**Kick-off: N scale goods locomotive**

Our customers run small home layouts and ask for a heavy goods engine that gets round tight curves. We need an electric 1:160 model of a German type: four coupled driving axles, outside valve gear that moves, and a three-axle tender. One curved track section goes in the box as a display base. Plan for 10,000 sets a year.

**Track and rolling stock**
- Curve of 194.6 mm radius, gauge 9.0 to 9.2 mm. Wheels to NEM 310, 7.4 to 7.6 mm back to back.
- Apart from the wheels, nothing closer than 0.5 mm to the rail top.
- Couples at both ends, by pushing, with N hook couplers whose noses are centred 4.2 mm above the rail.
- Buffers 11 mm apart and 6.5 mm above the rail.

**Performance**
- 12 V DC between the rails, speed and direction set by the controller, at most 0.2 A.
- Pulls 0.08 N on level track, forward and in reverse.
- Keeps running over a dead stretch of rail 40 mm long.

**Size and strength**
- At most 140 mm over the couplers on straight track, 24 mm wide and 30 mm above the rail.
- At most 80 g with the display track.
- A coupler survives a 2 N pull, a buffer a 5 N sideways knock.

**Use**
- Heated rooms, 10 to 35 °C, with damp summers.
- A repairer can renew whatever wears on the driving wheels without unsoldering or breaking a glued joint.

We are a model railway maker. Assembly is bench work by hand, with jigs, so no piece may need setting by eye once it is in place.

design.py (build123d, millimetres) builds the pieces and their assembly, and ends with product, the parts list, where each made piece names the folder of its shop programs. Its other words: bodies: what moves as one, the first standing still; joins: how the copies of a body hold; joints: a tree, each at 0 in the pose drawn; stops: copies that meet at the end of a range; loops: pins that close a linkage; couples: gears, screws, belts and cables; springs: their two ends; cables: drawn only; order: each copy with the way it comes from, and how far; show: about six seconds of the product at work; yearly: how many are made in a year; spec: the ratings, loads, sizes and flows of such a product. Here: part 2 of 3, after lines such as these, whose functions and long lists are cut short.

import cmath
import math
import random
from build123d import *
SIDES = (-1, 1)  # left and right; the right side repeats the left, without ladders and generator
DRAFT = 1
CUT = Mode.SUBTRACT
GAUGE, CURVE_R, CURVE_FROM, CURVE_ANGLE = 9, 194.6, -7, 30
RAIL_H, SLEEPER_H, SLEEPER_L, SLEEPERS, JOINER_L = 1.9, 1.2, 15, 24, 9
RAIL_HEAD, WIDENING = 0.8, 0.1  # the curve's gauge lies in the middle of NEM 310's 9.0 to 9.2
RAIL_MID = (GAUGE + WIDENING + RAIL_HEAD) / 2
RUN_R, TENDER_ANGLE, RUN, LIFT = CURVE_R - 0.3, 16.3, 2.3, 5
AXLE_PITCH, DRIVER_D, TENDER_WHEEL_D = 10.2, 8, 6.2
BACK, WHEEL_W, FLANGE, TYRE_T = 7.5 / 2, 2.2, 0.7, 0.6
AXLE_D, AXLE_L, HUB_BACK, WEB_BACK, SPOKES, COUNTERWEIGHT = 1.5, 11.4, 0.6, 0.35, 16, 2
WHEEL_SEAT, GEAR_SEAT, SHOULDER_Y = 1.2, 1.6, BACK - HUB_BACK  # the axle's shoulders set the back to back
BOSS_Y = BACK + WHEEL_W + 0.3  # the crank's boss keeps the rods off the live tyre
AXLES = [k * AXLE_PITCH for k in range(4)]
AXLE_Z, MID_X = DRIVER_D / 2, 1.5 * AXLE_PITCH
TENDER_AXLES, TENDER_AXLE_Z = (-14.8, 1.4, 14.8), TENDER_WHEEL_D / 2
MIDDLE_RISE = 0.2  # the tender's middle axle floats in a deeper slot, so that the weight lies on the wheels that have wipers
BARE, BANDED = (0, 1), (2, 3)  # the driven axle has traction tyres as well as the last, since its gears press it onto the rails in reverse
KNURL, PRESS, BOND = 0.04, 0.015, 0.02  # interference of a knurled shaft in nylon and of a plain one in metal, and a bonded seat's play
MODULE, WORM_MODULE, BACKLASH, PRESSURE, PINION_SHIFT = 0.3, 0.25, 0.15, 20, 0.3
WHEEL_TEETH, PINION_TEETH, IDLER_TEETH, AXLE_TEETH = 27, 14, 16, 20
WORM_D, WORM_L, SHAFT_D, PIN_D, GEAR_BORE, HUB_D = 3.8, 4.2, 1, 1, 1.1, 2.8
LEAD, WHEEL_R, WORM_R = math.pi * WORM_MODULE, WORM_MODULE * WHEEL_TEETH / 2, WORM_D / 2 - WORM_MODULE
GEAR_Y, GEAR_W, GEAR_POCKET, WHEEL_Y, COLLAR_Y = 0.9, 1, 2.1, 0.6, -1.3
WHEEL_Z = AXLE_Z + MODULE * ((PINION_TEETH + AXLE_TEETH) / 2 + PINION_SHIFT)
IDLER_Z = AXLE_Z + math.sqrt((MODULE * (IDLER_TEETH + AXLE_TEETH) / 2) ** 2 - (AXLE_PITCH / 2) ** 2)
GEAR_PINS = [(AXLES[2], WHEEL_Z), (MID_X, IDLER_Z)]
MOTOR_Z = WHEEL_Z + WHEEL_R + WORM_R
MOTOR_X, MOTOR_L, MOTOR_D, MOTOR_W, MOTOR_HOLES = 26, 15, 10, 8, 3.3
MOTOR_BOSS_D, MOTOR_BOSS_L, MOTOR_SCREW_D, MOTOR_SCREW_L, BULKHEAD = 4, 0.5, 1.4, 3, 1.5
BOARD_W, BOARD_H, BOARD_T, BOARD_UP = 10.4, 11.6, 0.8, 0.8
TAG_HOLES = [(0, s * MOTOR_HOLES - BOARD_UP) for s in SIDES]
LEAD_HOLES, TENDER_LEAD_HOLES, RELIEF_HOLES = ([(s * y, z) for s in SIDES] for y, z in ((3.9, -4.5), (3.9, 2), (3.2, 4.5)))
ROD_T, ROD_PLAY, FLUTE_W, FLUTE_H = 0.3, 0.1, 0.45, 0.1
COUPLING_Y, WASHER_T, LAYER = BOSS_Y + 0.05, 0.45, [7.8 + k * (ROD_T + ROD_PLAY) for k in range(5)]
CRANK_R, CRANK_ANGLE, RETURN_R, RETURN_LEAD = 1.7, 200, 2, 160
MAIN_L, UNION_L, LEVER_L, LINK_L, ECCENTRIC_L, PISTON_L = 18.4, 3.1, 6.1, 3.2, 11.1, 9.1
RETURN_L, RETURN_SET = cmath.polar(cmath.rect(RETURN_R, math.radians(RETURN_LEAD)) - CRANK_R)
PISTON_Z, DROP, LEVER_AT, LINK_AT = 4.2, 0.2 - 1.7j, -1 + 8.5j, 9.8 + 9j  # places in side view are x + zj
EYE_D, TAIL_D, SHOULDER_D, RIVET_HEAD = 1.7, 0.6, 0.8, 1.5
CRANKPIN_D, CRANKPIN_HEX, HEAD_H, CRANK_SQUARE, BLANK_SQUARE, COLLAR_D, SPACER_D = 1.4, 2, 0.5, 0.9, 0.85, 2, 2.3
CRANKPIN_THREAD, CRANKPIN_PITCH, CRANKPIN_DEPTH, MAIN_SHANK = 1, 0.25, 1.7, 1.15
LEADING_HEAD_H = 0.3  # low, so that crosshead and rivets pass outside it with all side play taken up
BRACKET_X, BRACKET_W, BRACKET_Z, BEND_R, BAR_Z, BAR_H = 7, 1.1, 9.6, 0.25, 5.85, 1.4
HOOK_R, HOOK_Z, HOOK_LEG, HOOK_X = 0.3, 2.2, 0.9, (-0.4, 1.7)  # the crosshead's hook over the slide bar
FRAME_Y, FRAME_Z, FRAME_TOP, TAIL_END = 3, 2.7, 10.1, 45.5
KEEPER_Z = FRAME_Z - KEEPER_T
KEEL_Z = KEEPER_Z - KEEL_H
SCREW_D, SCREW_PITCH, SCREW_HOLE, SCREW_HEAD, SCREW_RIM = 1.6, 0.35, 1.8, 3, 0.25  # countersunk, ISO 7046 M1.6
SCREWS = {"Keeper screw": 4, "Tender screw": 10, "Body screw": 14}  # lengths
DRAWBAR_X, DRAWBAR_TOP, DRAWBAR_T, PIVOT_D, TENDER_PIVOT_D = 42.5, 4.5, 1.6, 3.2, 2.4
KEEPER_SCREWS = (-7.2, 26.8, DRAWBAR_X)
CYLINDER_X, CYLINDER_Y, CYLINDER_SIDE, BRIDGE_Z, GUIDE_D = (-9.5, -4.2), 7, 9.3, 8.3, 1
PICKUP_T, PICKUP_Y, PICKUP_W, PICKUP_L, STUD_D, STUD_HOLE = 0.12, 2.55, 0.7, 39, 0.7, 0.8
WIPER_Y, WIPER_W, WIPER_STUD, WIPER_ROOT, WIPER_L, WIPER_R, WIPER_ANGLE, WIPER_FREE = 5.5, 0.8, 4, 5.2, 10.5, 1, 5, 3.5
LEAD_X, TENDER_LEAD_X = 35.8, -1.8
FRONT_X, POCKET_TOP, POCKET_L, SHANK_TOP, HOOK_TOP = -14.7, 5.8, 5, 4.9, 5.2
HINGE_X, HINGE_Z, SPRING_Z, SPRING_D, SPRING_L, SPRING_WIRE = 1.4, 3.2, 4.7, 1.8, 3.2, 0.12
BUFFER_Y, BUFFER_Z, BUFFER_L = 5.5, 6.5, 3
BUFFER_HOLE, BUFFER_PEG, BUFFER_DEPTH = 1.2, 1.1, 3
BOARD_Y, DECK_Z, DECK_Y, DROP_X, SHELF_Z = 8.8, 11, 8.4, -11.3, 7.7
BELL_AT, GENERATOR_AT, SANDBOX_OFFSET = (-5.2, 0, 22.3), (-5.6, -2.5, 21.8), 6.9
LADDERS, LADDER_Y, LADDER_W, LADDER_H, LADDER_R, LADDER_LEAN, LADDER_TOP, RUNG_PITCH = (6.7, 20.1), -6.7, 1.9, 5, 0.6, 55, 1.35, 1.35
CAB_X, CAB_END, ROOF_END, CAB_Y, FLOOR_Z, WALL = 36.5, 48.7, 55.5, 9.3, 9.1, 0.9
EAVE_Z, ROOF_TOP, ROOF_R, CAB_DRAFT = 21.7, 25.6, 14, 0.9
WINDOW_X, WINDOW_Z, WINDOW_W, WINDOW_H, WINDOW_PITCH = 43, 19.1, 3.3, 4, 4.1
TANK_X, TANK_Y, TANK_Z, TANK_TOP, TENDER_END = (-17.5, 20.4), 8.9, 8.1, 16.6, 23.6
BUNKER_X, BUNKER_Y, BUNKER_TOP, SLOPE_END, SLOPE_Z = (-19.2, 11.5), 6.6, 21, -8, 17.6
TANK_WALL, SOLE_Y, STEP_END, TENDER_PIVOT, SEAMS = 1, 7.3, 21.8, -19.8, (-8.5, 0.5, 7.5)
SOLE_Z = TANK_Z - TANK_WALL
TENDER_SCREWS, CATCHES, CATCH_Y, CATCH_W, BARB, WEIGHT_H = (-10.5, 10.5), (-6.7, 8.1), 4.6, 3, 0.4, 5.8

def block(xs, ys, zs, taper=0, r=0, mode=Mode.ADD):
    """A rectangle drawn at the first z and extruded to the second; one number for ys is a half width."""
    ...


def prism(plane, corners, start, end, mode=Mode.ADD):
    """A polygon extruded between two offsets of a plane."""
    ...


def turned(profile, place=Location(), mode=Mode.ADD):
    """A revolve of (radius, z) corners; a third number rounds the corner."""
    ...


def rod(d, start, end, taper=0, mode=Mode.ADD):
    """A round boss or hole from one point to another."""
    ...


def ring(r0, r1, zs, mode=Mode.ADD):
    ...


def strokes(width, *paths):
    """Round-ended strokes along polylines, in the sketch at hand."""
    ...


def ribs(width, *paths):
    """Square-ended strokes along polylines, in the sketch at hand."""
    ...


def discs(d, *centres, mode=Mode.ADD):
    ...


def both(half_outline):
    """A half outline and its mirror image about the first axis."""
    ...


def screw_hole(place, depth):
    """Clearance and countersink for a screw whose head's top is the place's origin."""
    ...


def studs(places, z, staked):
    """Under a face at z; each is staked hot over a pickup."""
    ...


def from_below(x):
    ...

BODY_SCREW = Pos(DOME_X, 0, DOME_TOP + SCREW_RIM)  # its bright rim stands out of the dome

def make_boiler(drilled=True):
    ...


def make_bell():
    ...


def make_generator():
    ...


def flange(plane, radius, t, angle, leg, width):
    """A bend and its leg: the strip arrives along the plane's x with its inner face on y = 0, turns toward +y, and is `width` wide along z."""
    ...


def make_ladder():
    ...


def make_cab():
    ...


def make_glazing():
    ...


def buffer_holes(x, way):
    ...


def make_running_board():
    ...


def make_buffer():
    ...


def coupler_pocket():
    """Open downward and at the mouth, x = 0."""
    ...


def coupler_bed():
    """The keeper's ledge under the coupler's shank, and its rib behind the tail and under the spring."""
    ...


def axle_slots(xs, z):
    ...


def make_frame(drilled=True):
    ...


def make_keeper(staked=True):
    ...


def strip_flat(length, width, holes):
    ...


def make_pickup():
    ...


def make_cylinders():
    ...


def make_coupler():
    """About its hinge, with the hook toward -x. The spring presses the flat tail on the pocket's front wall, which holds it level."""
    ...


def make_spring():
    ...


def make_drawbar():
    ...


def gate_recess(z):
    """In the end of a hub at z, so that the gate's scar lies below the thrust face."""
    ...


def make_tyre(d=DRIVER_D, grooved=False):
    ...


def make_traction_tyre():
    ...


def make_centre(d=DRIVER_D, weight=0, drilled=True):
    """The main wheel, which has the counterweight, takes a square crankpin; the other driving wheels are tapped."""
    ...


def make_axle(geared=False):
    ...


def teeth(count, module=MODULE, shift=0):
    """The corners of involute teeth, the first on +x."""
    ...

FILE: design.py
def make_gear(count):
    """The axle gear or the idler, each on a long hub; z runs across the frame."""
    hub, bore = ((0.1 - GEAR_POCKET, GEAR_POCKET - 0.1), GEAR_BORE) if count == IDLER_TEETH else ((COLLAR_Y, GEAR_Y), GEAR_SEAT - KNURL)
    with BuildPart() as gear:
        prism(Plane.XY, teeth(count), GEAR_Y, GEAR_Y + GEAR_W)
        rod(HUB_D, (0, 0, hub[0]), (0, 0, hub[1]))
        Cylinder(bore / 2, 2 * GEAR_POCKET, mode=CUT)
    return gear.part

def make_worm_wheel():
    """Centred under the worm, with right-handed teeth at the worm's lead angle; the pinion is moulded on."""
    twist = math.degrees(WHEEL_Y * LEAD / (math.tau * WORM_R) / WHEEL_R)
    with BuildPart() as wheel:
        for s in SIDES:
            with BuildSketch(Plane.XY.offset(s * WHEEL_Y)):
                Polygon(*teeth(WHEEL_TEETH, WORM_MODULE), rotation=s * twist, align=None)
        loft(ruled=True)
        prism(Plane.XY, teeth(PINION_TEETH, shift=PINION_SHIFT), WHEEL_Y, GEAR_POCKET - 0.1)
        rod(HUB_D, (0, 0, 0.1 - GEAR_POCKET), (0, 0, 0))
        Cylinder(GEAR_BORE / 2, 2 * GEAR_POCKET, mode=CUT)
        gate_recess(0.1 - GEAR_POCKET)
    return wheel.part


WORM_ROOT = WORM_R - 1.25 * WORM_MODULE
WORM_GROOVE = LEAD / 2 + WORM_MODULE * (BACKLASH - 2.5 * math.tan(math.radians(PRESSURE)))


def make_worm():
    """One start, right-handed; the groove crosses +x at the middle of its length. It slides onto the motor's shaft with retaining compound."""
    flare = WORM_GROOVE / 2 + (WORM_D / 2 + 0.1 - WORM_ROOT) * math.tan(math.radians(PRESSURE))
    with BuildPart() as worm:
        Cylinder(WORM_D / 2, WORM_L)
        with BuildSketch(Plane.XZ) as groove:
            Polygon(*both([(WORM_ROOT, -WORM_GROOVE / 2), (WORM_D / 2 + 0.1, -flare)]), align=None)
        turn = sweep(groove.sketch, Edge.make_helix(LEAD, LEAD, WORM_ROOT), is_frenet=True, mode=Mode.PRIVATE)
        for k in range(-4, 4):
            add(Pos(0, 0, k * LEAD) * turn, mode=CUT)
        Cylinder((SHAFT_D + BOND) / 2, WORM_L, mode=CUT)
    return worm.part


def make_motor():
    with BuildPart() as motor:  # flat can of 15 x 10 x 8, which fits the firebox, with a front boss and two M1.4 holes
        rod(MOTOR_D, (0, 0, 0), (MOTOR_L, 0, 0))
        block((0, MOTOR_L), MOTOR_W / 2, (-MOTOR_D, MOTOR_D), mode=Mode.INTERSECT)
        rod(3, (MOTOR_L, 0, 0), (MOTOR_L + 0.4, 0, 0))
        rod(MOTOR_BOSS_D, (0, 0, 0), (-MOTOR_BOSS_L, 0, 0))
        rod(SHAFT_D + 0.06, (-MOTOR_BOSS_L, 0, 0), (MOTOR_L - 1, 0, 0), mode=CUT)
        for z in (s * MOTOR_HOLES for s in SIDES):
            rod(0.9, (MOTOR_L, 0, z), (MOTOR_L + 1.8, 0, z))
            rod(MOTOR_SCREW_D, (0, 0, z), (2.1, 0, z), mode=CUT)
    return motor.part


def make_motor_shaft():
    with BuildPart() as shaft:
        rod(SHAFT_D, (AXLES[2] - WORM_L / 2 - MOTOR_X, 0, 0), (MOTOR_L - 1.05, 0, 0))
    return shaft.part


def make_board():
    with BuildPart() as board:  # carries two chokes and a capacitor
        with BuildSketch():
            Rectangle(BOARD_W, BOARD_H)
            discs(1, *TAG_HOLES, mode=CUT)
            discs(0.7, *LEAD_HOLES, *TENDER_LEAD_HOLES, *RELIEF_HOLES, mode=CUT)
        extrude(amount=BOARD_T)
    return board.part


# ---------------------------------------------------------------- rods; each runs along x from its first eye, and z points outward

RIVET_FAST, RIVET_FREE, PIN_FREE = TAIL_D, SHOULDER_D + 0.1, CRANKPIN_D + 0.1
BIG_END = [(-1.2, 0.8), (-0.9, 1.15), (0.8, 1.15), (1.2, 0.7), (1.7, 0.55)]


def link_flat(length, width, holes, pad=()):
    """A shank between two eyes; an eye on a crankpin is square, and pad is half the outline of a wider part."""
    with BuildSketch() as flat:
        strokes(width, [(0, 0), (length, 0)])
        if pad:
            Polygon(*both(pad), align=None)
        for x, way, hole in zip((0, length), (1, -1), holes):
            if hole == PIN_FREE:
                Polygon(*both([(x + way * u, -way * v) for u, v in BIG_END]), align=None)
            else:
                discs({RIVET_FREE: EYE_D, RIVET_FAST: EYE_D - 0.2, 0: COLLAR_D + 0.1}[hole], (x, 0))
        for x, hole in zip((0, length), holes):
            discs(hole, (x, 0), mode=CUT) if hole else Rectangle(CRANK_SQUARE, CRANK_SQUARE, -math.degrees(RETURN_SET), mode=CUT)
    return flat.sketch


# name: length, shank, holes, pad; and where a flute starts and ends
LINKS = {
    "Main rod": (MAIN_L, 1.15, (PIN_FREE, RIVET_FAST)),
    "Coupling rod": (AXLE_PITCH, 1.15, (PIN_FREE, PIN_FREE)),
    "Union link": (UNION_L, 0.6, (RIVET_FAST, RIVET_FAST)),
    "Combination lever": (LEVER_L, 0.5, (RIVET_FREE, RIVET_FREE), [(0, -0.75), (1.6, -0.7), (2.1, -0.2)]),
    "Expansion link": (LINK_L, 0.6, (RIVET_FREE, RIVET_FAST)),
    "Eccentric rod": (ECCENTRIC_L, 0.65, (RIVET_FREE, RIVET_FREE)),
    "Return crank": (RETURN_L, 0.9, (0, RIVET_FAST)),
}
FLUTES = {"Main rod": (2.4, MAIN_L - 1.4), "Coupling rod": (2, AXLE_PITCH - 2)}
BAR_FLUTE = (-2.2, 3.9)


def flute(xs, y=0):
    """Embossed into the outer face of a rod that lies from z = 0 to its thickness."""
    xs, ys = (xs[0] - FLUTE_H, xs[1] + FLUTE_H), (y - FLUTE_W / 2 - FLUTE_H, y + FLUTE_W / 2 + FLUTE_H)
    block(xs, ys, (0, -FLUTE_H), 45)
    block(xs, ys, (ROD_T, ROD_T - FLUTE_H), 45, mode=CUT)


def make_link(name):
    with BuildPart() as link:
        extrude(link_flat(*LINKS[name]), ROD_T, dir=(0, 0, 1))
        if name in FLUTES:
            flute(FLUTES[name])
    return link.part


def crosshead_flat(top):
    """The left one, about its gudgeon pin."""
    x0, x1 = HOOK_X
    with BuildSketch() as flat:
        Polygon((-0.8, 0), (0.9, 0), (1.1, 0.9), (x1, 0.9), (x1, top), (x0, top), (x0, HOOK_Z), (-1.3, HOOK_Z), (-1.3, 0.9), (-0.8, 0.9), align=None)
        strokes(0.8, [(0.4 - PISTON_L, 0), (0, 0)])
        strokes(1.1, [(-1.8, 0), (0, 0), (DROP.real, DROP.imag)])
        discs(EYE_D, (0, 0), (DROP.real, DROP.imag))
        discs(RIVET_FREE, (0, 0), (DROP.real, DROP.imag), mode=CUT)
        discs(0.6, (-0.7, 1.5), (x1 - 0.6, 1.5), mode=CUT)
    return flat.sketch


def make_crosshead(side=-1):
    with BuildPart() as crosshead:
        extrude(crosshead_flat(HOOK_Z), ROD_T, dir=(0, 0, 1))
        flange(Plane((HOOK_X[1], HOOK_Z, 0), (0, 1, 0), (-1, 0, 0)), HOOK_R, ROD_T, 180, HOOK_LEG, HOOK_X[1] - HOOK_X[0])
        if side > 0:
            mirror(about=Plane.XZ, mode=Mode.REPLACE)
    return crosshead.part


def bracket_side(top):
    """Slide bar, its arm, and the radius rod, which is fixed in mid gear; in side view."""
    x0, x1, low, high, tenon = BRACKET_X - BRACKET_W / 2, BRACKET_X + BRACKET_W / 2, BAR_Z - BAR_H / 2, BAR_Z + BAR_H / 2, 0.45
    start, eyes = CYLINDER_X[1] + 0.05, [(p.real, p.imag) for p in (LEVER_AT, LINK_AT)]
    with BuildSketch() as plate:
        Polygon((start - 1.5, BAR_Z - tenon), (start, BAR_Z - tenon), (start, low), (4.6, low), (x1 - 0.2, BAR_Z), (x1, 8.4), (x1, top), (x0, top), (x0, 8.4), (x0 - 0.2, high),
                (start, high), (start, BAR_Z + tenon), (start - 1.5, BAR_Z + tenon), align=None)
        strokes(0.7, eyes)
        discs(EYE_D, *eyes)
        discs(RIVET_FAST, *eyes, mode=CUT)
    return plate.sketch


def bracket_bridge(half):
    with BuildSketch() as bridge:
        with Locations((BRACKET_X, 0)):
            Rectangle(BRACKET_W, 2 * half)
            Circle(1.15)
            Circle(0.55, mode=CUT)
    return bridge.sketch


def make_bracket():
    with BuildPart() as plate:
        extrude(bracket_side(BRACKET_Z - BEND_R), ROD_T, dir=(0, 0, 1))
        flute(BAR_FLUTE, BAR_Z)
    with BuildPart() as bracket:
        add(Plane.XZ.offset(LAYER[0]).location * plate.part)
        flange(Plane((BRACKET_X - BRACKET_W / 2, BEND_R - LAYER[0], BRACKET_Z), (0, -1, 0), (1, 0, 0)), BEND_R, ROD_T, 90, 0, BRACKET_W)
        mirror(about=Plane.XZ)
        extrude(Pos(0, 0, BRACKET_Z) * bracket_bridge(LAYER[0] - BEND_R), ROD_T, dir=(0, 0, 1))
    return bracket.part


def rivet_profile(layers, staked=True):
    """The shoulder stands on z = 0, the outer face of the link that the rivet is fast in."""
    top, tail, shank, head, high = layers * (ROD_T + ROD_PLAY) + 0.05, TAIL_D / 2, (TAIL_D - 0.05) / 2, 0.55, 0.15
    blank = (ROD_T * tail**2 + high * head**2) / shank**2
    end = [(0, -ROD_T - high), (head, -ROD_T - high), (head, -ROD_T), (tail, -ROD_T), (tail, 0)] if staked else [(0, -blank), (shank, -blank), (shank, 0)]
    return [*end, (SHOULDER_D / 2, 0), (SHOULDER_D / 2, top), (RIVET_HEAD / 2, top), (RIVET_HEAD / 2, top + 0.4), (RIVET_HEAD / 2 - 0.25, top + 0.6), (0, top + 0.6)]


def make_rivet(layers, staked=True):
    with BuildPart() as rivet:
        turned(rivet_profile(layers, staked))
    return rivet.part


def washer_flat():
    with BuildSketch() as flat:
        Circle(EYE_D / 2 - 0.05)
        Circle(RIVET_FREE / 2, mode=CUT)
    return flat.sketch


def make_washer():
    with BuildPart() as washer:  # keeps two links a layer apart on their rivet
        extrude(washer_flat(), WASHER_T)
    return washer.part


HEAD_Z = COUPLING_Y + ROD_T + 0.05 - BOSS_Y
COLLAR_Z, SPACER_L = (LAYER[0] + ROD_T + 0.05 - BOSS_Y, LAYER[2] - BOSS_Y), LAYER[0] - COUPLING_Y - ROD_T - 0.1


def pin_shank(d):
    """The end that goes into the wheel; the shoulder seats on the crank's boss at z = 0."""
    return [(0, -CRANKPIN_DEPTH), (d / 2 - 0.1, -CRANKPIN_DEPTH), (d / 2, 0.15 - CRANKPIN_DEPTH), (d / 2, 0), (CRANKPIN_D / 2, 0)]

def make_crankpin(high=HEAD_H):
    with BuildPart() as pin:  # a shouldered M1 screw, so that the rod comes off for a new traction tyre
        turned([*pin_shank(CRANKPIN_THREAD), (CRANKPIN_D / 2, HEAD_Z), (0, HEAD_Z)])
        with BuildSketch(Plane.XY.offset(HEAD_Z)):
            RegularPolygon(CRANKPIN_HEX / 2, 6, major_radius=False)
        extrude(amount=high)
    return pin.part


def make_main_crankpin(staked=True):
    """One square end is peened over the return crank; the other plugs into the wheel, which sets the crank's lead, and is drawn out by the collar."""
    low, high = COLLAR_Z
    head, thick, square = 1.5, 0.25, CRANK_SQUARE if staked else BLANK_SQUARE
    length = ROD_T if staked else (ROD_T * CRANK_SQUARE**2 + thick * math.pi * head**2 / 4) / square**2
    with BuildPart() as pin:
        turned([*pin_shank(MAIN_SHANK), (CRANKPIN_D / 2, low), (COLLAR_D / 2, low), (COLLAR_D / 2, high), (0, high)])
        with PolarLocations(CRANK_SQUARE, 4):
            Box(CRANK_SQUARE, CRANKPIN_D, CRANKPIN_DEPTH, align=(Align.CENTER, Align.CENTER, Align.MAX), mode=CUT)
        block((-square / 2, square / 2), square / 2, (high, high + length))
        if staked:
            rod(head, (0, 0, high + ROD_T), (0, 0, high + ROD_T + thick))
    return pin.part


def make_spacer():
    with BuildPart() as spacer:  # between coupling rod and main rod
        ring(PIN_FREE / 2, SPACER_D / 2, (0, SPACER_L))
    return spacer.part


# ---------------------------------------------------------------- tender

REAR = Pos(TENDER_END, 0) * Rot(0, 0, 180)


def tender_room():
    with BuildPart() as room:
        block((TANK_X[0] + TANK_WALL, TANK_X[1] - TANK_WALL), TANK_Y - TANK_WALL, (TANK_Z, TANK_TOP - TANK_WALL), DRAFT)
        block((SLOPE_END, BUNKER_X[1] - TANK_WALL), BUNKER_Y - TANK_WALL, (TANK_TOP - TANK_WALL, BUNKER_TOP - 1.8), DRAFT)
        prism(Plane.XZ, [(TANK_X[0] + 1.5, TANK_TOP - TANK_WALL), (SLOPE_END + 1, TANK_TOP - TANK_WALL), (SLOPE_END + 1, BUNKER_TOP - 1.8), (SLOPE_END, BUNKER_TOP - 1.8), (TANK_X[0] + 1.6, SLOPE_Z - 0.9)], 1.3 - BUNKER_Y, BUNKER_Y - 1.3)
        block((BUNKER_X[0] - 4, TANK_X[0] + 2), 1, (SOLE_Z - 0.6, TANK_Z + WEIGHT_H + 1), DRAFT)  # slot for the leads, open downward
    return room.part


def make_tender_shell():
    x0, x1 = BUNKER_X
    slope = lambda x: min(BUNKER_TOP, SLOPE_Z + (x - x0) * (BUNKER_TOP - SLOPE_Z) / (SLOPE_END - x0))
    lump = random.Random(55)
    with BuildPart() as shell:
        block(TANK_X, TANK_Y, (TANK_Z, TANK_TOP), DRAFT, 0.3)
        block((x0, TANK_X[0] + 0.5), 7.4, (TANK_Z, TANK_TOP), DRAFT)
        block((x0, TANK_X[0]), 7.4, (SOLE_Z - 0.6, TANK_Z))
        block((x0 - 3.6, TANK_X[0]), TANK_Y - 0.3, (SOLE_Z - 0.6, SOLE_Z + 0.4))  # fall plate
        for x in SEAMS:
            block((x - 0.25, x + 0.25), TANK_Y + 0.06, (TANK_Z, TANK_TOP - 0.1), DRAFT)
        for s in SIDES:
            block((TANK_X[1] - 0.3, TANK_X[1] + 0.6), (s * 7.6, s * 8.4), (TANK_Z, TANK_TOP - 0.5), DRAFT)  # handrail
        with BuildPart(mode=Mode.PRIVATE) as bunker:
            block((x0 + 0.2, x1), BUNKER_Y, (TANK_TOP, BUNKER_TOP), DRAFT)
            prism(Plane.XZ, [(x0, SLOPE_Z), (SLOPE_END, BUNKER_TOP), (x0, BUNKER_TOP)], -TANK_Y, TANK_Y, CUT)
            block((SLOPE_END + 5, x1 - TANK_WALL), BUNKER_Y - TANK_WALL, (BUNKER_TOP, BUNKER_TOP - 0.7), mode=CUT)
        add(bunker)
        coal = []  # lumps that taper upward, so that they leave the mould
        for x, y in ((x0 + 1.7 + 1.9 * i + lump.uniform(-0.2, 0.2), 2 * j + lump.uniform(-0.2, 0.2)) for i in range(15) for j in range(-2, 3)):
            with BuildSketch(Plane((x, y, slope(x) - 0.8))) as foot:
                RegularPolygon(lump.uniform(1.2, 1.4), 5, rotation=lump.uniform(0, 72))
            coal.append(extrude(foot.sketch, lump.uniform(1.1, 1.6) - 0.6 * (x > SLOPE_END + 6), taper=28, mode=Mode.PRIVATE))
        add(coal)
        block((x1 + 3, x1 + 6.5), 3.5, (TANK_TOP, TANK_TOP + 0.3), r=1)  # filler lid
        add(tender_room(), mode=CUT)
        # catches that snap under the tender frame, and are pressed inward from below to let go
        for x in CATCHES:
            for s in SIDES:
                block((x - CATCH_W / 2, x + CATCH_W / 2), (s * (CATCH_Y - 1.05), s * (CATCH_Y + BARB + 0.12)), (BUNKER_TOP - 1.7, TANK_Z), 0.5)
                prism(Plane.YZ, [(s * y, z) for y, z in ((CATCH_Y - 0.93, TANK_Z), (CATCH_Y, TANK_Z), (CATCH_Y, SOLE_Z - 0.1), (CATCH_Y + BARB, SOLE_Z - 0.1), (CATCH_Y + BARB, SOLE_Z - 0.3), (CATCH_Y - 0.2, SOLE_Z - 1.4), (CATCH_Y - 0.9, SOLE_Z - 1.4))], x - CATCH_W / 2 + 0.15, x + CATCH_W / 2 - 0.15)
    return shell.part


def make_tender_frame(staked=True):
    a, b, c = TENDER_AXLES
    dip = lambda x: [(x - 2.8, 1.9), (x - 1.3, 1), (x + 1.3, 1), (x + 2.8, 1.9)]
    with BuildPart() as frame:
        # left side frame with its openings, axleboxes, springs, brackets, tool box and steps
        prism(Plane.XZ, [(-24, 5.9), (-24, 2.8), (-19, 2.8), *dip(a), *dip(b), *dip(c), (18.3, 2.9), (18.9, 1.9), (19.5, 1.9), (19.8, 3.3), (STEP_END, 3.3), (STEP_END, SOLE_Z), (TANK_X[0] + 0.1, SOLE_Z), (TANK_X[0] + 0.1, 5.9)], SOLE_Y - 1.1, SOLE_Y)
        prism(Plane.YZ, [(1.1 - SOLE_Y, SOLE_Z), (1 - SOLE_Y, 1), (1.2 - SOLE_Y, 1), (1.2 - SOLE_Y, SOLE_Z)], -24, TENDER_END, CUT)
        with BuildSketch(Plane.XZ.offset(SOLE_Y)):
            ribs(0.35, [(-20.8, 5.7), (19, 5.7)], *[[(x + s * 1.4, 1.7), (x + s * 1.4, 4.2)] for x in TENDER_AXLES for s in SIDES])
            for x in TENDER_AXLES:
                Polygon((x - 3.3, 5.3), (x - 3.3, 5), (x - 0.8, 4.4), (x + 0.8, 4.4), (x + 3.3, 5), (x + 3.3, 5.3), (x + 0.6, 5.1), (x - 0.6, 5.1), align=None)
        extrude(amount=0.35)
        for x in TENDER_AXLES:
            block((x - 0.9, x + 0.9), (-SOLE_Y, -SOLE_Y - 0.8), (2.1, 4.1))
            rod(1.3, (x, -SOLE_Y, TENDER_AXLE_Z), (x, -SOLE_Y - 1.1, TENDER_AXLE_Z))
        for x in (-8, -3.4, 7, 18):
            prism(Plane.YZ, [(-SOLE_Y, 5.7), (-SOLE_Y, SOLE_Z), (0.4 - TANK_Y, SOLE_Z)], x - 0.4, x + 0.4)
        block((-1.5, 4), (-SOLE_Y, 0.2 - TANK_Y), (5.4, SOLE_Z))
        block((-24, -21), (-SOLE_Y, -8.2), (2.8, 5.9))
        block((19, STEP_END), (-SOLE_Y, 0.2 - TANK_Y), (3.3, SOLE_Z))
        for xs, y, zs in (((-23.6, -22.7), 7.85, (3.2, 5.5)), ((-22.3, -21.4), 7.85, (3.2, 5.5)), ((19.9, 20.9), 8, (4.2, 5.4))):
            block(xs, (-y, -TANK_Y), zs, mode=CUT)
        with BuildSketch(Plane.XZ.offset(SOLE_Y + 1)):
            with Locations(*[((a + b) / 2 + s * 2.3, 3.5) for s in SIDES]):
                RectangleRounded(2.6, 1.6, 0.4)
            strokes(0.7, *[[((b + c) / 2 + s * 1.1, 3.1), ((b + c) / 2 + s * 3.4, 3.1)] for s in SIDES])
        extrude(amount=-2.5, mode=CUT)
        mirror(about=Plane.XZ)
        # deck, buffer beam, and the spine that carries the axles, the drawbar and the coupler
        block((TANK_X[0] + 0.1, STEP_END), TANK_Y - 0.2, (SOLE_Z, TANK_Z))
        block((TENDER_END - BUFFER_DEPTH - 0.8, TENDER_END), BUFFER_Y + 1.2, (5.3, TANK_Z))
        block((TANK_X[0] + 0.1, TENDER_END), FRAME_Y + 0.05, (SOLE_Z, FRAME_Z), DRAFT)
        block((TENDER_PIVOT - 1.6, TANK_X[0] + 0.5), 2, (DRAWBAR_TOP, 6.3))
        block((TENDER_PIVOT - 1.6, TENDER_PIVOT + 0.8), SOLE_Y - 1, (5, 5.9))  # ties the side frames' ends together
        rod(TENDER_PIVOT_D, (TENDER_PIVOT, 0, DRAWBAR_TOP), (TENDER_PIVOT, 0, KEEPER_Z))
        first, second = TENDER_SCREWS
        for xs in ((TANK_X[0] + 1.2, first - 1.8), (first + 1.8, second - 1.8), (second + 1.8, TENDER_END - POCKET_L - 1)):
            block(xs, 2, (FRAME_Z, SOLE_Z), DRAFT, mode=CUT)
        add(REAR * coupler_pocket(), mode=CUT)
        axle_slots((a, c), TENDER_AXLE_Z)
        axle_slots((b,), TENDER_AXLE_Z + MIDDLE_RISE)
        # studs for the pickups, holes for their leads, and wells over the flanges
        studs([(u * WIPER_STUD, s * WIPER_Y) for u in SIDES for s in SIDES], SOLE_Z, staked)
        for s in SIDES:
            rod(1, (TENDER_LEAD_X, s * WIPER_Y, SOLE_Z), (TENDER_LEAD_X, s * WIPER_Y, TANK_Z), mode=CUT)
            for x in TENDER_AXLES:
                block((x - 1.5, x + 1.5), (s * (BACK - 0.3), s * (BACK + 0.8)), (SOLE_Z, TANK_Z), mode=CUT)
        buffer_holes(TENDER_END, -1)
        for x in TENDER_SCREWS:
            rod(SCREW_HOLE, (x, 0, FRAME_Z), (x, 0, TANK_Z), 0.5, CUT)
        for x in CATCHES:
            for s in SIDES:
                block((x - CATCH_W / 2 - 0.05, x + CATCH_W / 2 + 0.05), (s * (CATCH_Y - 1.45), s * (CATCH_Y + 0.05)), (SOLE_Z, TANK_Z), mode=CUT)
    return frame.part


def make_tender_keeper():
    with BuildPart() as keeper:
        block((TENDER_PIVOT - 2.2, TENDER_END), FRAME_Y, (KEEPER_Z, FRAME_Z), r=1)
        rod(TENDER_PIVOT_D + 0.3, (TENDER_PIVOT, 0, KEEPER_Z), (TENDER_PIVOT, 0, FRAME_Z), mode=CUT)
        add(REAR * coupler_bed())
        for x in TENDER_AXLES:
            prism(Plane.XZ, [(x - 1.9, KEEPER_Z), (x - 1, KEEL_Z), (x + 1, KEEL_Z), (x + 1.9, KEEPER_Z)], -FRAME_Y, FRAME_Y)
            rod(AXLE_D + 0.6, (x, -FRAME_Y, TENDER_AXLE_Z + 0.2), (x, FRAME_Y, TENDER_AXLE_Z + 0.2), mode=CUT)
        for x in TENDER_SCREWS:
            rod(SCREW_HEAD + 1.4, (x, 0, KEEPER_Z), (x, 0, KEEL_Z))
            screw_hole(from_below(x), FRAME_Z - KEEL_Z)
    return keeper.part


def make_tender_pickup():
    with BuildPart() as pickup:  # its ends are bent further than they sit, and press with 0.02 N, which the wheels' grip on the rail overcomes
        extrude(strip_flat(2 * WIPER_ROOT, WIPER_W, (-WIPER_STUD, WIPER_STUD)), -PICKUP_T, dir=(0, 0, 1))
        for s in SIDES:
            flange(Plane((s * WIPER_ROOT, -s * WIPER_W / 2, -PICKUP_T), (s, 0, 0), (0, s, 0)), WIPER_R, PICKUP_T, WIPER_ANGLE, WIPER_L, WIPER_W)
    return pickup.part


def make_weight(drilled=True):
    with BuildPart() as weight:
        block((TANK_X[0] + 1.4, TANK_X[1] - 1.4), TANK_Y - 1.4, (TANK_Z, TANK_Z + WEIGHT_H), 2, 1)
        for s in SIDES:
            for x in CATCHES:
                block((x - 2.2, x + 2.2), (s * (CATCH_Y - 1.9), s * (TANK_Y + 1)), (TANK_Z + WEIGHT_H, TANK_Z), 2, 0.6, CUT)
            block((TENDER_LEAD_X - 1.1, TENDER_LEAD_X + 1.1), (s * (WIPER_Y - 1), s * (TANK_Y + 1)), (TANK_Z + WEIGHT_H, TANK_Z), 2, 0.6, CUT)
        if drilled:
            for x in TENDER_SCREWS:
                rod(SCREW_D, (x, 0, TANK_Z), (x, 0, TANK_Z + WEIGHT_H), mode=CUT)
    return weight.part


# ---------------------------------------------------------------- track, about the centre of its curve; it starts on +y and runs clockwise


def on_curve(angle, radius=CURVE_R):
    return Rot(0, 0, -angle) * Pos(0, radius)


def curved(half_section, radius):
    with BuildSketch(Plane.YZ) as section:
        Polygon(*[(radius + v, z) for z, v in both(half_section)], align=None)
    add(Rot(0, 0, -CURVE_ANGLE) * revolve(section.sketch, revolution_arc=CURVE_ANGLE, mode=Mode.PRIVATE))


def make_rail(side):
    with BuildPart() as rail:
        curved([(-RAIL_H, 0.8), (0.25 - RAIL_H, 0.8), (0.45 - RAIL_H, 0.22), (-0.7, 0.22), (-0.55, RAIL_HEAD / 2), (-0.1, RAIL_HEAD / 2), (0, RAIL_HEAD / 2 - 0.1)], CURVE_R + side * RAIL_MID)
    return rail.part


JOINERS = [on_curve(0, CURVE_R - RAIL_MID), on_curve(CURVE_ANGLE, CURVE_R + RAIL_MID)]


def make_joiner():
    with BuildPart() as joiner:
        prism(Plane.YZ, [(v, z - RAIL_H) for z, v in both([(-0.15, 1.05), (0.4, 1.05), (0.65, 0.35), (0.5, 0.33), (0.27, 0.88), (0, 0.88)])], -JOINER_L / 2, JOINER_L / 2)
    return joiner.part


def make_sleepers():
    places = [on_curve((k + 0.5) * CURVE_ANGLE / SLEEPERS) for k in range(SLEEPERS)]
    with BuildPart() as sleeper:
        block((-1, 1), SLEEPER_L / 2, (-RAIL_H - SLEEPER_H, -RAIL_H), 4)
        for y, s in ((side * RAIL_MID, s) for side in SIDES for s in SIDES):
            prism(Plane.YZ, [(y + s * v, z - RAIL_H) for v, z in ((0.82, 0), (1.5, 0), (1.2, 0.55), (0.5, 0.65), (0.5, 0.37), (0.82, 0.27))], -0.5, 0.5)
    with BuildPart() as base:
        add([place * sleeper.part for place in places])
        for side in SIDES:
            curved([(-RAIL_H - SLEEPER_H, 0.9), (-RAIL_H - 0.2, 0.9)], CURVE_R + side * RAIL_MID)
        add([place * Pos(0, 0, 0.35 - RAIL_H) * Box(JOINER_L + 0.2, 3.4, 1, mode=Mode.PRIVATE) for place in JOINERS], mode=CUT)
        add([place * Pos(0, s * 3) * Box(6, 4, 8, mode=Mode.PRIVATE) for place, s in zip(JOINERS, SIDES)], mode=CUT)
    return base.part


def make_screw(length, d, head, top):
    """With a cross recess; head is its outline from the shank upward."""
    with BuildPart() as screw:
        turned([(0, -length), (d / 2 - 0.2, -length), (d / 2, 0.2 - length), *head, (0, top)])
        for turn in (0, 90):
            add(Rot(0, 0, turn) * prism(Plane.XZ, [(-d / 2, top), (0, top - d / 2), (d / 2, top)], -0.17, 0.17, Mode.PRIVATE), mode=CUT)
    return screw.part


SUNK = (SCREW_HEAD - SCREW_D) / 2 + SCREW_RIM
SUNK_HEAD, PAN_HEAD = [(SCREW_D / 2, -SUNK), (SCREW_HEAD / 2, -SCREW_RIM), (SCREW_HEAD / 2, 0)], [(MOTOR_SCREW_D / 2, 0), (1.25, 0), (1.25, 0.35), (0.8, 0.8)]


def make_gear_pin():
    with BuildPart() as pin:  # ISO 2338 1 x 6
        Cylinder(PIN_D / 2, 2 * FRAME_Y, align=(Align.CENTER, Align.CENTER, Align.MIN))
        chamfer(pin.edges().filter_by(GeomType.CIRCLE), 0.1)
    return pin.part


# ---------------------------------------------------------------- places

ENGINE = Pos(0, 0, RAIL_H + SLEEPER_H)
CURVE = ENGINE * Pos(MID_X, -RUN_R)
TRACK = CURVE * Rot(0, 0, -CURVE_FROM)
TENDER = CURVE * on_curve(TENDER_ANGLE, RUN_R)
POCKETS = [ENGINE * Pos(FRONT_X, 0), TENDER * REAR]
DRAWBAR = (TENDER * Pos(TENDER_PIVOT, 0)).position - (ENGINE * Pos(DRAWBAR_X, 0)).position
DRAWBAR_L = DRAWBAR.length
CRANKS = {-1: CRANK_ANGLE, 1: CRANK_ANGLE + 90}


def across(side, p, out, angle=0, on=ENGINE):
    """At p in side view, `out` from the middle, z pointing to that side; angle is as seen from the left."""
    return on * Pos(p.real, side * out, p.imag) * Rot(0, -angle, 0) * Rot(-90 * side, 0, 0)


def bearing(a, b):
    return math.degrees(cmath.phase(b - a))


def meet(a, ra, b, rb, hand):
    """Where a link of length ra from a meets one of length rb from b."""
    d = abs(b - a)
    return a + cmath.rect(ra, cmath.phase(b - a) + hand * math.acos((ra * ra + d * d - rb * rb) / (2 * ra * d)))


def pins(side):
    """The pivots of one side's motion."""
    cranks = [complex(x, AXLE_Z) + cmath.rect(CRANK_R, math.radians(CRANKS[side])) for x in AXLES]
    gudgeon = complex(cranks[2].real - math.sqrt(MAIN_L**2 - (cranks[2].imag - PISTON_Z) ** 2), PISTON_Z)
    back = complex(AXLES[2], AXLE_Z) + cmath.rect(RETURN_R, math.radians(CRANKS[side] + RETURN_LEAD))
    return dict(first=cranks[0], second=cranks[1], third=cranks[2], fourth=cranks[3], gudgeon=gudgeon, drop=gudgeon + DROP, back=back, lever=LEVER_AT, link=LINK_AT,
                toe=meet(LEVER_AT, LEVER_L, gudgeon + DROP, UNION_L, -1), foot=meet(LINK_AT, LINK_L, back, ECCENTRIC_L, -1))


PINS = {side: pins(side) for side in SIDES}


def laid(side, start, end, out):
    return across(side, PINS[side][start], out, bearing(PINS[side][start], PINS[side][end]))


def meshed(phase, count, other, direction):
    """The angle of a tooth of the gear that lies in that direction from a gear with a tooth at `phase`."""
    return direction + 180 + 180 / other - (phase - direction) * count / other


IDLER_AT, GEARED = complex(MID_X, IDLER_Z), [complex(x, AXLE_Z) for x in AXLES[1:3]]
THIRD_PHASE = meshed(90, PINION_TEETH, AXLE_TEETH, 270)
IDLER_PHASE = meshed(THIRD_PHASE, AXLE_TEETH, IDLER_TEETH, bearing(GEARED[1], IDLER_AT))
SECOND_PHASE = meshed(IDLER_PHASE, IDLER_TEETH, AXLE_TEETH, bearing(IDLER_AT, GEARED[0]))
WHEELS = {k: [across(s, complex(x, AXLE_Z), BACK, CRANKS[s]) for s in SIDES] for k, x in enumerate(AXLES)}
TENDER_WHEELS = [across(s, complex(x, TENDER_AXLE_Z), BACK, on=TENDER) for x in TENDER_AXLES for s in SIDES]
SHORT_RIVETS = ("gudgeon", "drop")
LONG_RIVETS = {"lever": 0, "toe": 0, "link": 0, "foot": 2, "back": 2}  # the layer that each is fast in
BOARD = ENGINE * Plane((MOTOR_X + MOTOR_L + 0.4, 0, MOTOR_Z + BOARD_UP), (0, 1, 0), (1, 0, 0)).location

if __name__ == "__main__":
    link = {name: make_link(name) for name in LINKS}
    tyre, tender_tyre, axle, geared_axle, axle_gear = make_tyre(), make_tyre(TENDER_WHEEL_D), make_axle(), make_axle(geared=True), make_gear(AXLE_TEETH)
    grooved_tyre, traction = make_tyre(grooved=True), make_traction_tyre()
    centre, main_centre, tender_centre = make_centre(), make_centre(weight=COUNTERWEIGHT), make_centre(TENDER_WHEEL_D)

    short_rivet, long_rivet, washer, crankpin, main_crankpin, spacer = make_rivet(1), make_rivet(2), make_washer(), make_crankpin(), make_main_crankpin(), make_spacer()
    ladder, glazing, buffer, coupler, spring, pickup, joiner = make_ladder(), make_glazing(), make_buffer(), make_coupler(), make_spring(), make_pickup(), make_joiner()
    leading_crankpin, tender_pickup, gear_pin = make_crankpin(LEADING_HEAD_H), make_tender_pickup(), make_gear_pin()
    screw = {name: make_screw(length, SCREW_D, SUNK_HEAD, 0) for name, length in SCREWS.items()}
    assembly = Compound(children=[
        TRACK * make_sleepers(),  # Sleepers-1
        TRACK * make_rail(-1),  # Inner rail-1
        TRACK * make_rail(1),  # Outer rail-1
        *[TRACK * place * joiner for place in JOINERS],  # Rail joiner
        ENGINE * make_frame(),  # Frame-1
        ENGINE * make_keeper(),  # Keeper-1
        *[ENGINE * from_below(x) * screw["Keeper screw"] for x in KEEPER_SCREWS],  # Keeper screw
        *[ENGINE * Pos(MID_X, s * PICKUP_Y, KEEPER_Z) * Rot(0, 0, 90 - 90 * s) * pickup for s in SIDES],  # Pickup
        ENGINE * make_running_board(),  # Running board-1
        ENGINE * make_boiler(),  # Boiler-1
        ENGINE * BODY_SCREW * screw["Body screw"],  # Body screw-1
        ENGINE * Pos(BELL_AT) * make_bell(),  # Bell-1
        ENGINE * Pos(GENERATOR_AT) * make_generator(),  # Generator-1
        *[ENGINE * Plane((x, LADDER_Y - ROD_T / 2, DECK_Z + 0.66), (0, 0, 1), (0, 1, 0)).location * ladder for x in LADDERS],  # Ladder
        ENGINE * make_cab(),  # Cab-1
        *[ENGINE * Pos(WINDOW_X, s * (CAB_Y - WALL), FLOOR_Z) * Rot(s * (CAB_DRAFT - 90), 0, 0) * Pos(0, -s * (WINDOW_Z - FLOOR_Z)) * glazing for s in SIDES],  # Glazing
        *[place * Pos(0, s * BUFFER_Y, BUFFER_Z) * Rot(0, -90, 0) * buffer for place in POCKETS for s in SIDES],  # Buffer
        *[place * Pos(HINGE_X, 0, HINGE_Z) * coupler for place in POCKETS],  # Coupler
        *[place * Pos(POCKET_L - SPRING_L, 0, SPRING_Z) * Rot(0, 90, 0) * spring for place in POCKETS],  # Coupler spring
        ENGINE * make_cylinders(),  # Cylinder block-1
        ENGINE * Pos(MOTOR_X, 0, MOTOR_Z) * make_motor(),  # Motor-1
        ENGINE * Pos(MOTOR_X, 0, MOTOR_Z) * make_motor_shaft(),  # Motor shaft-1
        ENGINE * Pos(MOTOR_X - BULKHEAD, 0, MOTOR_Z + MOTOR_HOLES) * Rot(0, -90, 0) * make_screw(MOTOR_SCREW_L, MOTOR_SCREW_D, PAN_HEAD, 0.8),  # Motor screw-1
        BOARD * make_board(),  # Suppressor board-1
        ENGINE * Pos(AXLES[2], 0, MOTOR_Z) * Rot(0, 90, 0) * make_worm(),  # Worm-1
        across(1, complex(AXLES[2], WHEEL_Z), 0, 90) * make_worm_wheel(),  # Worm wheel-1
        across(1, IDLER_AT, 0, IDLER_PHASE) * make_gear(IDLER_TEETH),  # Idler-1
        *[across(1, complex(*p), -FRAME_Y) * gear_pin for p in GEAR_PINS],  # Gear pin
        *[across(1, p, 0, phase) * axle_gear for p, phase in zip(GEARED, (SECOND_PHASE, THIRD_PHASE))],  # Axle gear
        *[across(1, p, 0) * geared_axle for p in GEARED],  # Geared axle
        *[across(1, complex(x, AXLE_Z), 0) * axle for x in AXLES[::3]],  # Axle
        *[across(1, complex(x, TENDER_AXLE_Z), 0, on=TENDER) * axle for x in TENDER_AXLES],  # Axle
        *[place * tyre for k in BARE for place in WHEELS[k]],  # Tyre
        *[place * grooved_tyre for k in BANDED for place in WHEELS[k]],  # Grooved tyre
        *[place * traction for k in BANDED for place in WHEELS[k]],  # Traction tyre
        *[place * centre for k in (0, 1, 3) for place in WHEELS[k]],  # Wheel centre
        *[place * main_centre for place in WHEELS[2]],  # Main wheel centre
        *[across(s, PINS[s]["first"], BOSS_Y) * leading_crankpin for s in SIDES],  # Leading crankpin
        *[across(s, PINS[s][p], BOSS_Y) * crankpin for p in ("second", "fourth") for s in SIDES],  # Crankpin
        *[across(s, PINS[s]["third"], BOSS_Y, CRANKS[s]) * main_crankpin for s in SIDES],  # Main crankpin
        *[laid(s, "third", "back", LAYER[2] + ROD_T / 2) * Rot(90 + 90 * s, 0, 0) * Pos(0, 0, -ROD_T / 2) * link["Return crank"] for s in SIDES],  # Return crank
        *[across(s, PINS[s]["third"], BOSS_Y + HEAD_Z) * spacer for s in SIDES],  # Rod spacer
        *[laid(s, a, b, COUPLING_Y) * link["Coupling rod"] for a, b in (("first", "second"), ("third", "fourth")) for s in SIDES],  # Coupling rod
        *[laid(s, "third", "gudgeon", LAYER[0]) * link["Main rod"] for s in SIDES],  # Main rod
        ENGINE * make_bracket(),  # Motion bracket-1
        across(-1, PINS[-1]["gudgeon"], LAYER[1]) * make_crosshead(-1),  # Left crosshead-1
        across(1, PINS[1]["gudgeon"], LAYER[1]) * make_crosshead(1),  # Right crosshead-1
        *[laid(s, "drop", "toe", LAYER[0]) * link["Union link"] for s in SIDES],  # Union link
        *[laid(s, "lever", "toe", LAYER[2]) * link["Combination lever"] for s in SIDES],  # Combination lever
        *[laid(s, "link", "foot", LAYER[2]) * link["Expansion link"] for s in SIDES],  # Expansion link
        *[laid(s, "back", "foot", LAYER[4]) * link["Eccentric rod"] for s in SIDES],  # Eccentric rod
        *[across(s, PINS[s][p], LAYER[0] + ROD_T) * short_rivet for p in SHORT_RIVETS for s in SIDES],  # Short rivet
        *[across(s, PINS[s][p], LAYER[k] + ROD_T) * long_rivet for p, k in LONG_RIVETS.items() for s in SIDES],  # Long rivet
        *[across(s, PINS[s][p], LAYER[k] + ROD_T) * washer for p, k in LONG_RIVETS.items() for s in SIDES],  # Washer
        ENGINE * Pos(DRAWBAR_X, 0, FRAME_Z + 0.1) * Rot(0, 0, math.degrees(math.atan2(DRAWBAR.Y, DRAWBAR.X))) * make_drawbar(),  # Drawbar-1
        TENDER * make_tender_frame(),  # Tender frame-1
        TENDER * make_tender_shell(),  # Tender shell-1
        TENDER * make_tender_keeper(),  # Tender keeper-1
        TENDER * make_weight(),  # Tender weight-1
        *[TENDER * from_below(x) * screw["Tender screw"] for x in TENDER_SCREWS],  # Tender screw
        *[TENDER * Pos(0, s * WIPER_Y, SOLE_Z) * tender_pickup for s in SIDES],  # Tender pickup
        *[place * tender_tyre for place in TENDER_WHEELS],  # Tender tyre
        *[place * tender_centre for place in TENDER_WHEELS],  # Tender wheel centre
    ])

# ---------------------------------------------------------------- product

BLACK, RED, PLASTIC_BLACK, PLASTIC_RED, BRIGHT = "#26282c paint", "#a8342c paint", "#26282c plastic", "#c83c2c plastic", "nickel"
MADE = {
    ("zinc", BLACK): ["Boiler", "Generator", "Buffer"],
    ("zinc", RED): ["Frame"],
    ("zinc", "zinc"): ["Tender weight"],
    ("HIPS", PLASTIC_BLACK): ["Cab", "Cylinder block", "Tender shell"],
    ("HIPS", PLASTIC_RED): ["Running board"],
    ("PA6", PLASTIC_RED): ["Tender frame"],
    ("acetal (POM)", PLASTIC_RED): ["Keeper", "Tender keeper"],
    ("PS", "clear"): ["Glazing"],
    ("PA6", "#a8342c plastic"): ["Wheel centre", "Main wheel centre", "Tender wheel centre"],
    ("acetal (POM)", PLASTIC_BLACK): ["Coupler", "Drawbar"],
    ("acetal (POM)", "white plastic"): ["Worm wheel", "Idler"],
    ("PA6", "white plastic"): ["Axle gear"],
    ("brass C360", BLACK): ["Bell"],
    ("brass C360", BRIGHT): ["Tyre", "Grooved tyre", "Tender tyre", "Rod spacer"],
    ("brass C360", "brass"): ["Worm"],
    ("brass C260", BLACK): ["Ladder"],
    ("nickel silver", BRIGHT): [*LINKS, "Motion bracket", "Left crosshead", "Right crosshead", "Washer", "Crankpin", "Leading crankpin", "Main crankpin"],
    ("cold-heading steel C10C", "blackened steel"): ["Short rivet", "Long rivet"],
    ("stainless steel 304", "stainless steel"): ["Axle", "Geared axle", "Coupler spring"],
    ("phosphor bronze", "bronze"): ["Pickup", "Tender pickup"],
    ("FR4", "green plastic"): ["Suppressor board"],
}
pieces = {name: {"folder": name.lower().replace(" ", "_"), "material": material, "finish": finish} for (material, finish), names in MADE.items() for name in names}
for name in ("Short rivet", "Long rivet", "Main crankpin", "Keeper", "Tender frame"):
    pieces[name]["set"] = True
pieces["Pickup"]["flexible"] = pieces["Tender pickup"]["flexible"] = True
for name in ("Crankpin", "Leading crankpin"):
    pieces[name]["threads"] = [{"male": True, "d": CRANKPIN_THREAD, "pitch": CRANKPIN_PITCH, "from": [0, 0, 0], "to": [0, 0, -CRANKPIN_DEPTH]}]
pieces["Wheel centre"]["threads"] = [{"male": False, "d": CRANKPIN_THREAD, "pitch": CRANKPIN_PITCH, "from": [CRANK_R, 0, BOSS_Y - BACK], "to": [CRANK_R, 0, WEB_BACK]}]
SECTION, MOTOR = "N scale curved track, radius 194.6 by 30 deg", "DC motor, flat can 15 x 10 x 8, 12 V 1 W, 20000 rpm"
pieces |= {
    "Sleepers": {"bought": SECTION, "finish": PLASTIC_BLACK, "material": "PS"},
    "Inner rail": {"bought": SECTION, "finish": "brass", "material": "brass C260"},
    "Outer rail": {"bought": SECTION, "finish": "brass", "material": "brass C260"},
    "Rail joiner": {"bought": SECTION, "finish": BRIGHT, "material": "nickel silver"},
    "Motor": {"bought": MOTOR, "finish": "zinc steel", "grams": 4.5, "threads": [{"male": False, "d": MOTOR_SCREW_D, "pitch": 0.3, "from": [0, 0, MOTOR_HOLES], "to": [2.1, 0, MOTOR_HOLES]}]},
    "Motor shaft": {"bought": MOTOR, "finish": "steel"},
    **{name: {"bought": f"countersunk screw M1.6 x {length}, cross recess, ISO 7046", "finish": "zinc steel",
              "threads": [{"male": True, "d": SCREW_D, "pitch": SCREW_PITCH, "from": [0, 0, -SUNK], "to": [0, 0, -length]}]} for name, length in SCREWS.items()},
    "Motor screw": {"bought": "miniature pan head screw M1.4 x 3", "finish": "zinc steel", "threads": [{"male": True, "d": MOTOR_SCREW_D, "pitch": 0.3, "from": [0, 0, 0], "to": [0, 0, -MOTOR_SCREW_L]}]},
    "Traction tyre": {"bought": "N scale traction tyre for 8 mm wheels, 1.1 x 0.25", "finish": "black rubber", "material": "rubber"},
    "Gear pin": {"bought": "ISO2338 1x6"},
}


def spot(place, x=0, y=0, z=0):
    return list((place * Pos(x, y, z)).position)


def way(place, x=0, y=0, z=0):
    return list((place * Pos(x, y, z)).position - place.position)


def copies(name, *numbers):
    return [f"{name}-{n}" for n in numbers]


def hinge(name, on, p, out=0, place=ENGINE, **more):
    """A joint across the engine, named after the body that it moves; it turns forward."""
    return {"name": name, "type": "hinge", "on": on, "moves": name, "at": spot(place, p.real, out, p.imag), "axis": way(place, y=-1), **more}


def put(*names, come=(0, 0, 1), travel=30, **more):
    return {"put": list(names), "from": list(come), "travel": travel, **more}


UP, DOWN = (0, 0, 1), (0, 0, -1)
CENTRES = [copies("Wheel centre", 1, 2), copies("Wheel centre", 3, 4), copies("Main wheel centre", 1, 2), copies("Wheel centre", 5, 6), *[copies("Tender wheel centre", n, n + 1) for n in (1, 3, 5)]]
TYRES = [copies(name, n, n + 1) for name in ("Tyre", "Grooved tyre") for n in (1, 3)] + [copies("Tender tyre", n, n + 1) for n in (1, 3, 5)]
TRACTION = {k + 1: copies("Traction tyre", n, n + 1) for k, n in zip(BANDED, (1, 3))}
SHAFTS, GEARS = ["Axle-1", *copies("Geared axle", 1, 2), *copies("Axle", 2, 3, 4, 5)], {2: "Axle gear-1", 3: "Axle gear-2"}

bodies = {
    "track": ["Sleepers-1", "Inner rail-1", "Outer rail-1", *copies("Rail joiner", 1, 2)],
    "engine": [*[f"{name}-1" for name in ("Frame", "Keeper", "Running board", "Boiler", "Body screw", "Bell", "Generator", "Cab", "Cylinder block", "Motor", "Motor screw", "Suppressor board", "Motion bracket", "Coupler spring")],
               *copies("Keeper screw", 1, 2, 3), *[c for name in ("Pickup", "Ladder", "Glazing", "Buffer", "Gear pin") for c in copies(name, 1, 2)]],
    "motor": ["Motor shaft-1", "Worm-1"], "worm wheel": ["Worm wheel-1"], "idler": ["Idler-1"], "drawbar": ["Drawbar-1"],
    "tender": ["Tender frame-1", "Tender shell-1", "Tender keeper-1", "Tender weight-1", "Coupler spring-2", *copies("Tender screw", 1, 2), *copies("Tender pickup", 1, 2), *copies("Buffer", 3, 4)],
    "front coupler": ["Coupler-1"], "rear coupler": ["Coupler-2"],
}
# The screws that clamp plastic are tightened to 0.02 N m; the motor's screw goes in with locking lacquer, which no join names
joins = [["Worm-1", "Motor shaft-1", "glue"], ["Suppressor board-1", "Motor-1", "solder"],
         *[[c, "Boiler-1", "glue"] for c in ("Cab-1", "Bell-1", "Generator-1", "Ladder-1", "Ladder-2")], ["Tender shell-1", "Tender frame-1", "snap"]]
for n in (1, 2):
    joins += [[f"Gear pin-{n}", "Frame-1", "press"], ["Keeper-1", f"Pickup-{n}", "stake"], ["Tender frame-1", f"Tender pickup-{n}", "stake"],
              [f"Glazing-{n}", "Cab-1", "glue"], [f"Buffer-{n}", "Running board-1", "glue"], [f"Buffer-{n + 2}", "Tender frame-1", "glue"]]
joints = [
    {"name": "run", "type": "turn-slide", "on": "track", "moves": "engine", "at": spot(CURVE), "axis": UP, "range": {"turn": [-RUN, RUN], "slide": [0, LIFT]}, "lifts_off": True, "comes_out": True},
    {"name": "motor", "type": "hinge", "on": "engine", "moves": "motor", "at": spot(ENGINE, MOTOR_X, 0, MOTOR_Z), "axis": [-1, 0, 0]},
    hinge("worm wheel", "engine", complex(AXLES[2], WHEEL_Z)),
    hinge("idler", "engine", IDLER_AT),
    {"name": "drawbar", "type": "hinge", "on": "engine", "moves": "drawbar", "at": spot(ENGINE, DRAWBAR_X, 0, FRAME_Z + 1), "axis": UP, "range": [-5.9, 38.5], "after": {"run.slide": LIFT}},
    {"name": "tender", "type": "hinge", "on": "drawbar", "moves": "tender", "at": spot(TENDER, TENDER_PIVOT, 0, FRAME_Z + 1), "axis": UP, "range": [-5.4, 27.9], "after": {"run.slide": LIFT}},
]
couples = [
    {"follows": "worm wheel", "drive": "motor", "ratio": -1 / WHEEL_TEETH, "between": ["Worm wheel-1", "Worm-1"]},
    {"follows": "axle 3", "drive": "worm wheel", "ratio": -PINION_TEETH / AXLE_TEETH, "between": ["Axle gear-2", "Worm wheel-1"]},
    {"follows": "idler", "drive": "axle 3", "ratio": -AXLE_TEETH / IDLER_TEETH, "between": ["Idler-1", "Axle gear-2"]},
    {"follows": "axle 2", "drive": "idler", "ratio": -IDLER_TEETH / AXLE_TEETH, "between": ["Axle gear-1", "Idler-1"]},
]
loops, stops, springs, wheelsets = [], [], [], []

# Gear and wheels are pressed up to their shoulders in a jig, which quarters the cranks and indexes a tooth to them
for n, (x, shaft, centres, tyres) in enumerate(zip([*AXLES, *TENDER_AXLES], SHAFTS, CENTRES, TYRES), 1):
    body, place, z = ("engine", ENGINE, AXLE_Z) if n <= 4 else ("tender", TENDER, TENDER_AXLE_Z)
    gear, bands = [GEARS[n]] if n in GEARS else [], TRACTION.get(n, [])
    bodies[f"axle {n}"] = [shaft, *centres, *tyres, *gear, *bands]
    joints.append(hinge(f"axle {n}", body, complex(x, z), place=place))
    joins += [[shaft, c, "press"] for c in centres + gear] + [[c, t, "overmould"] for c, t in zip(centres, tyres)]
    joins += [[b, t, "press"] for b, t in zip(bands, tyres)]  # stretched into the groove
    steps = [{"put": [shaft]}, *[put(g, come=(0, 1, 0), travel=8) for g in gear]]
    for s, c, t in zip(SIDES, centres, tyres):
        steps += [{"group": f"{t} wheel", "steps": [{"put": [t]}, {"put": [c], "in_place": "poured"}]}, put(f"@{t} wheel", come=way(place, y=s), travel=5)]
    steps += [put(b, come=(0, s, 0), travel=4) for s, b in zip(SIDES, bands)]
    wheelsets.append([{"group": f"wheelset {n}", "steps": steps}, put(f"@wheelset {n}", come=DOWN, travel=12)])

# rods and valve gear, left and right
on_bracket, on_wheels, swung_out = [], [], {}
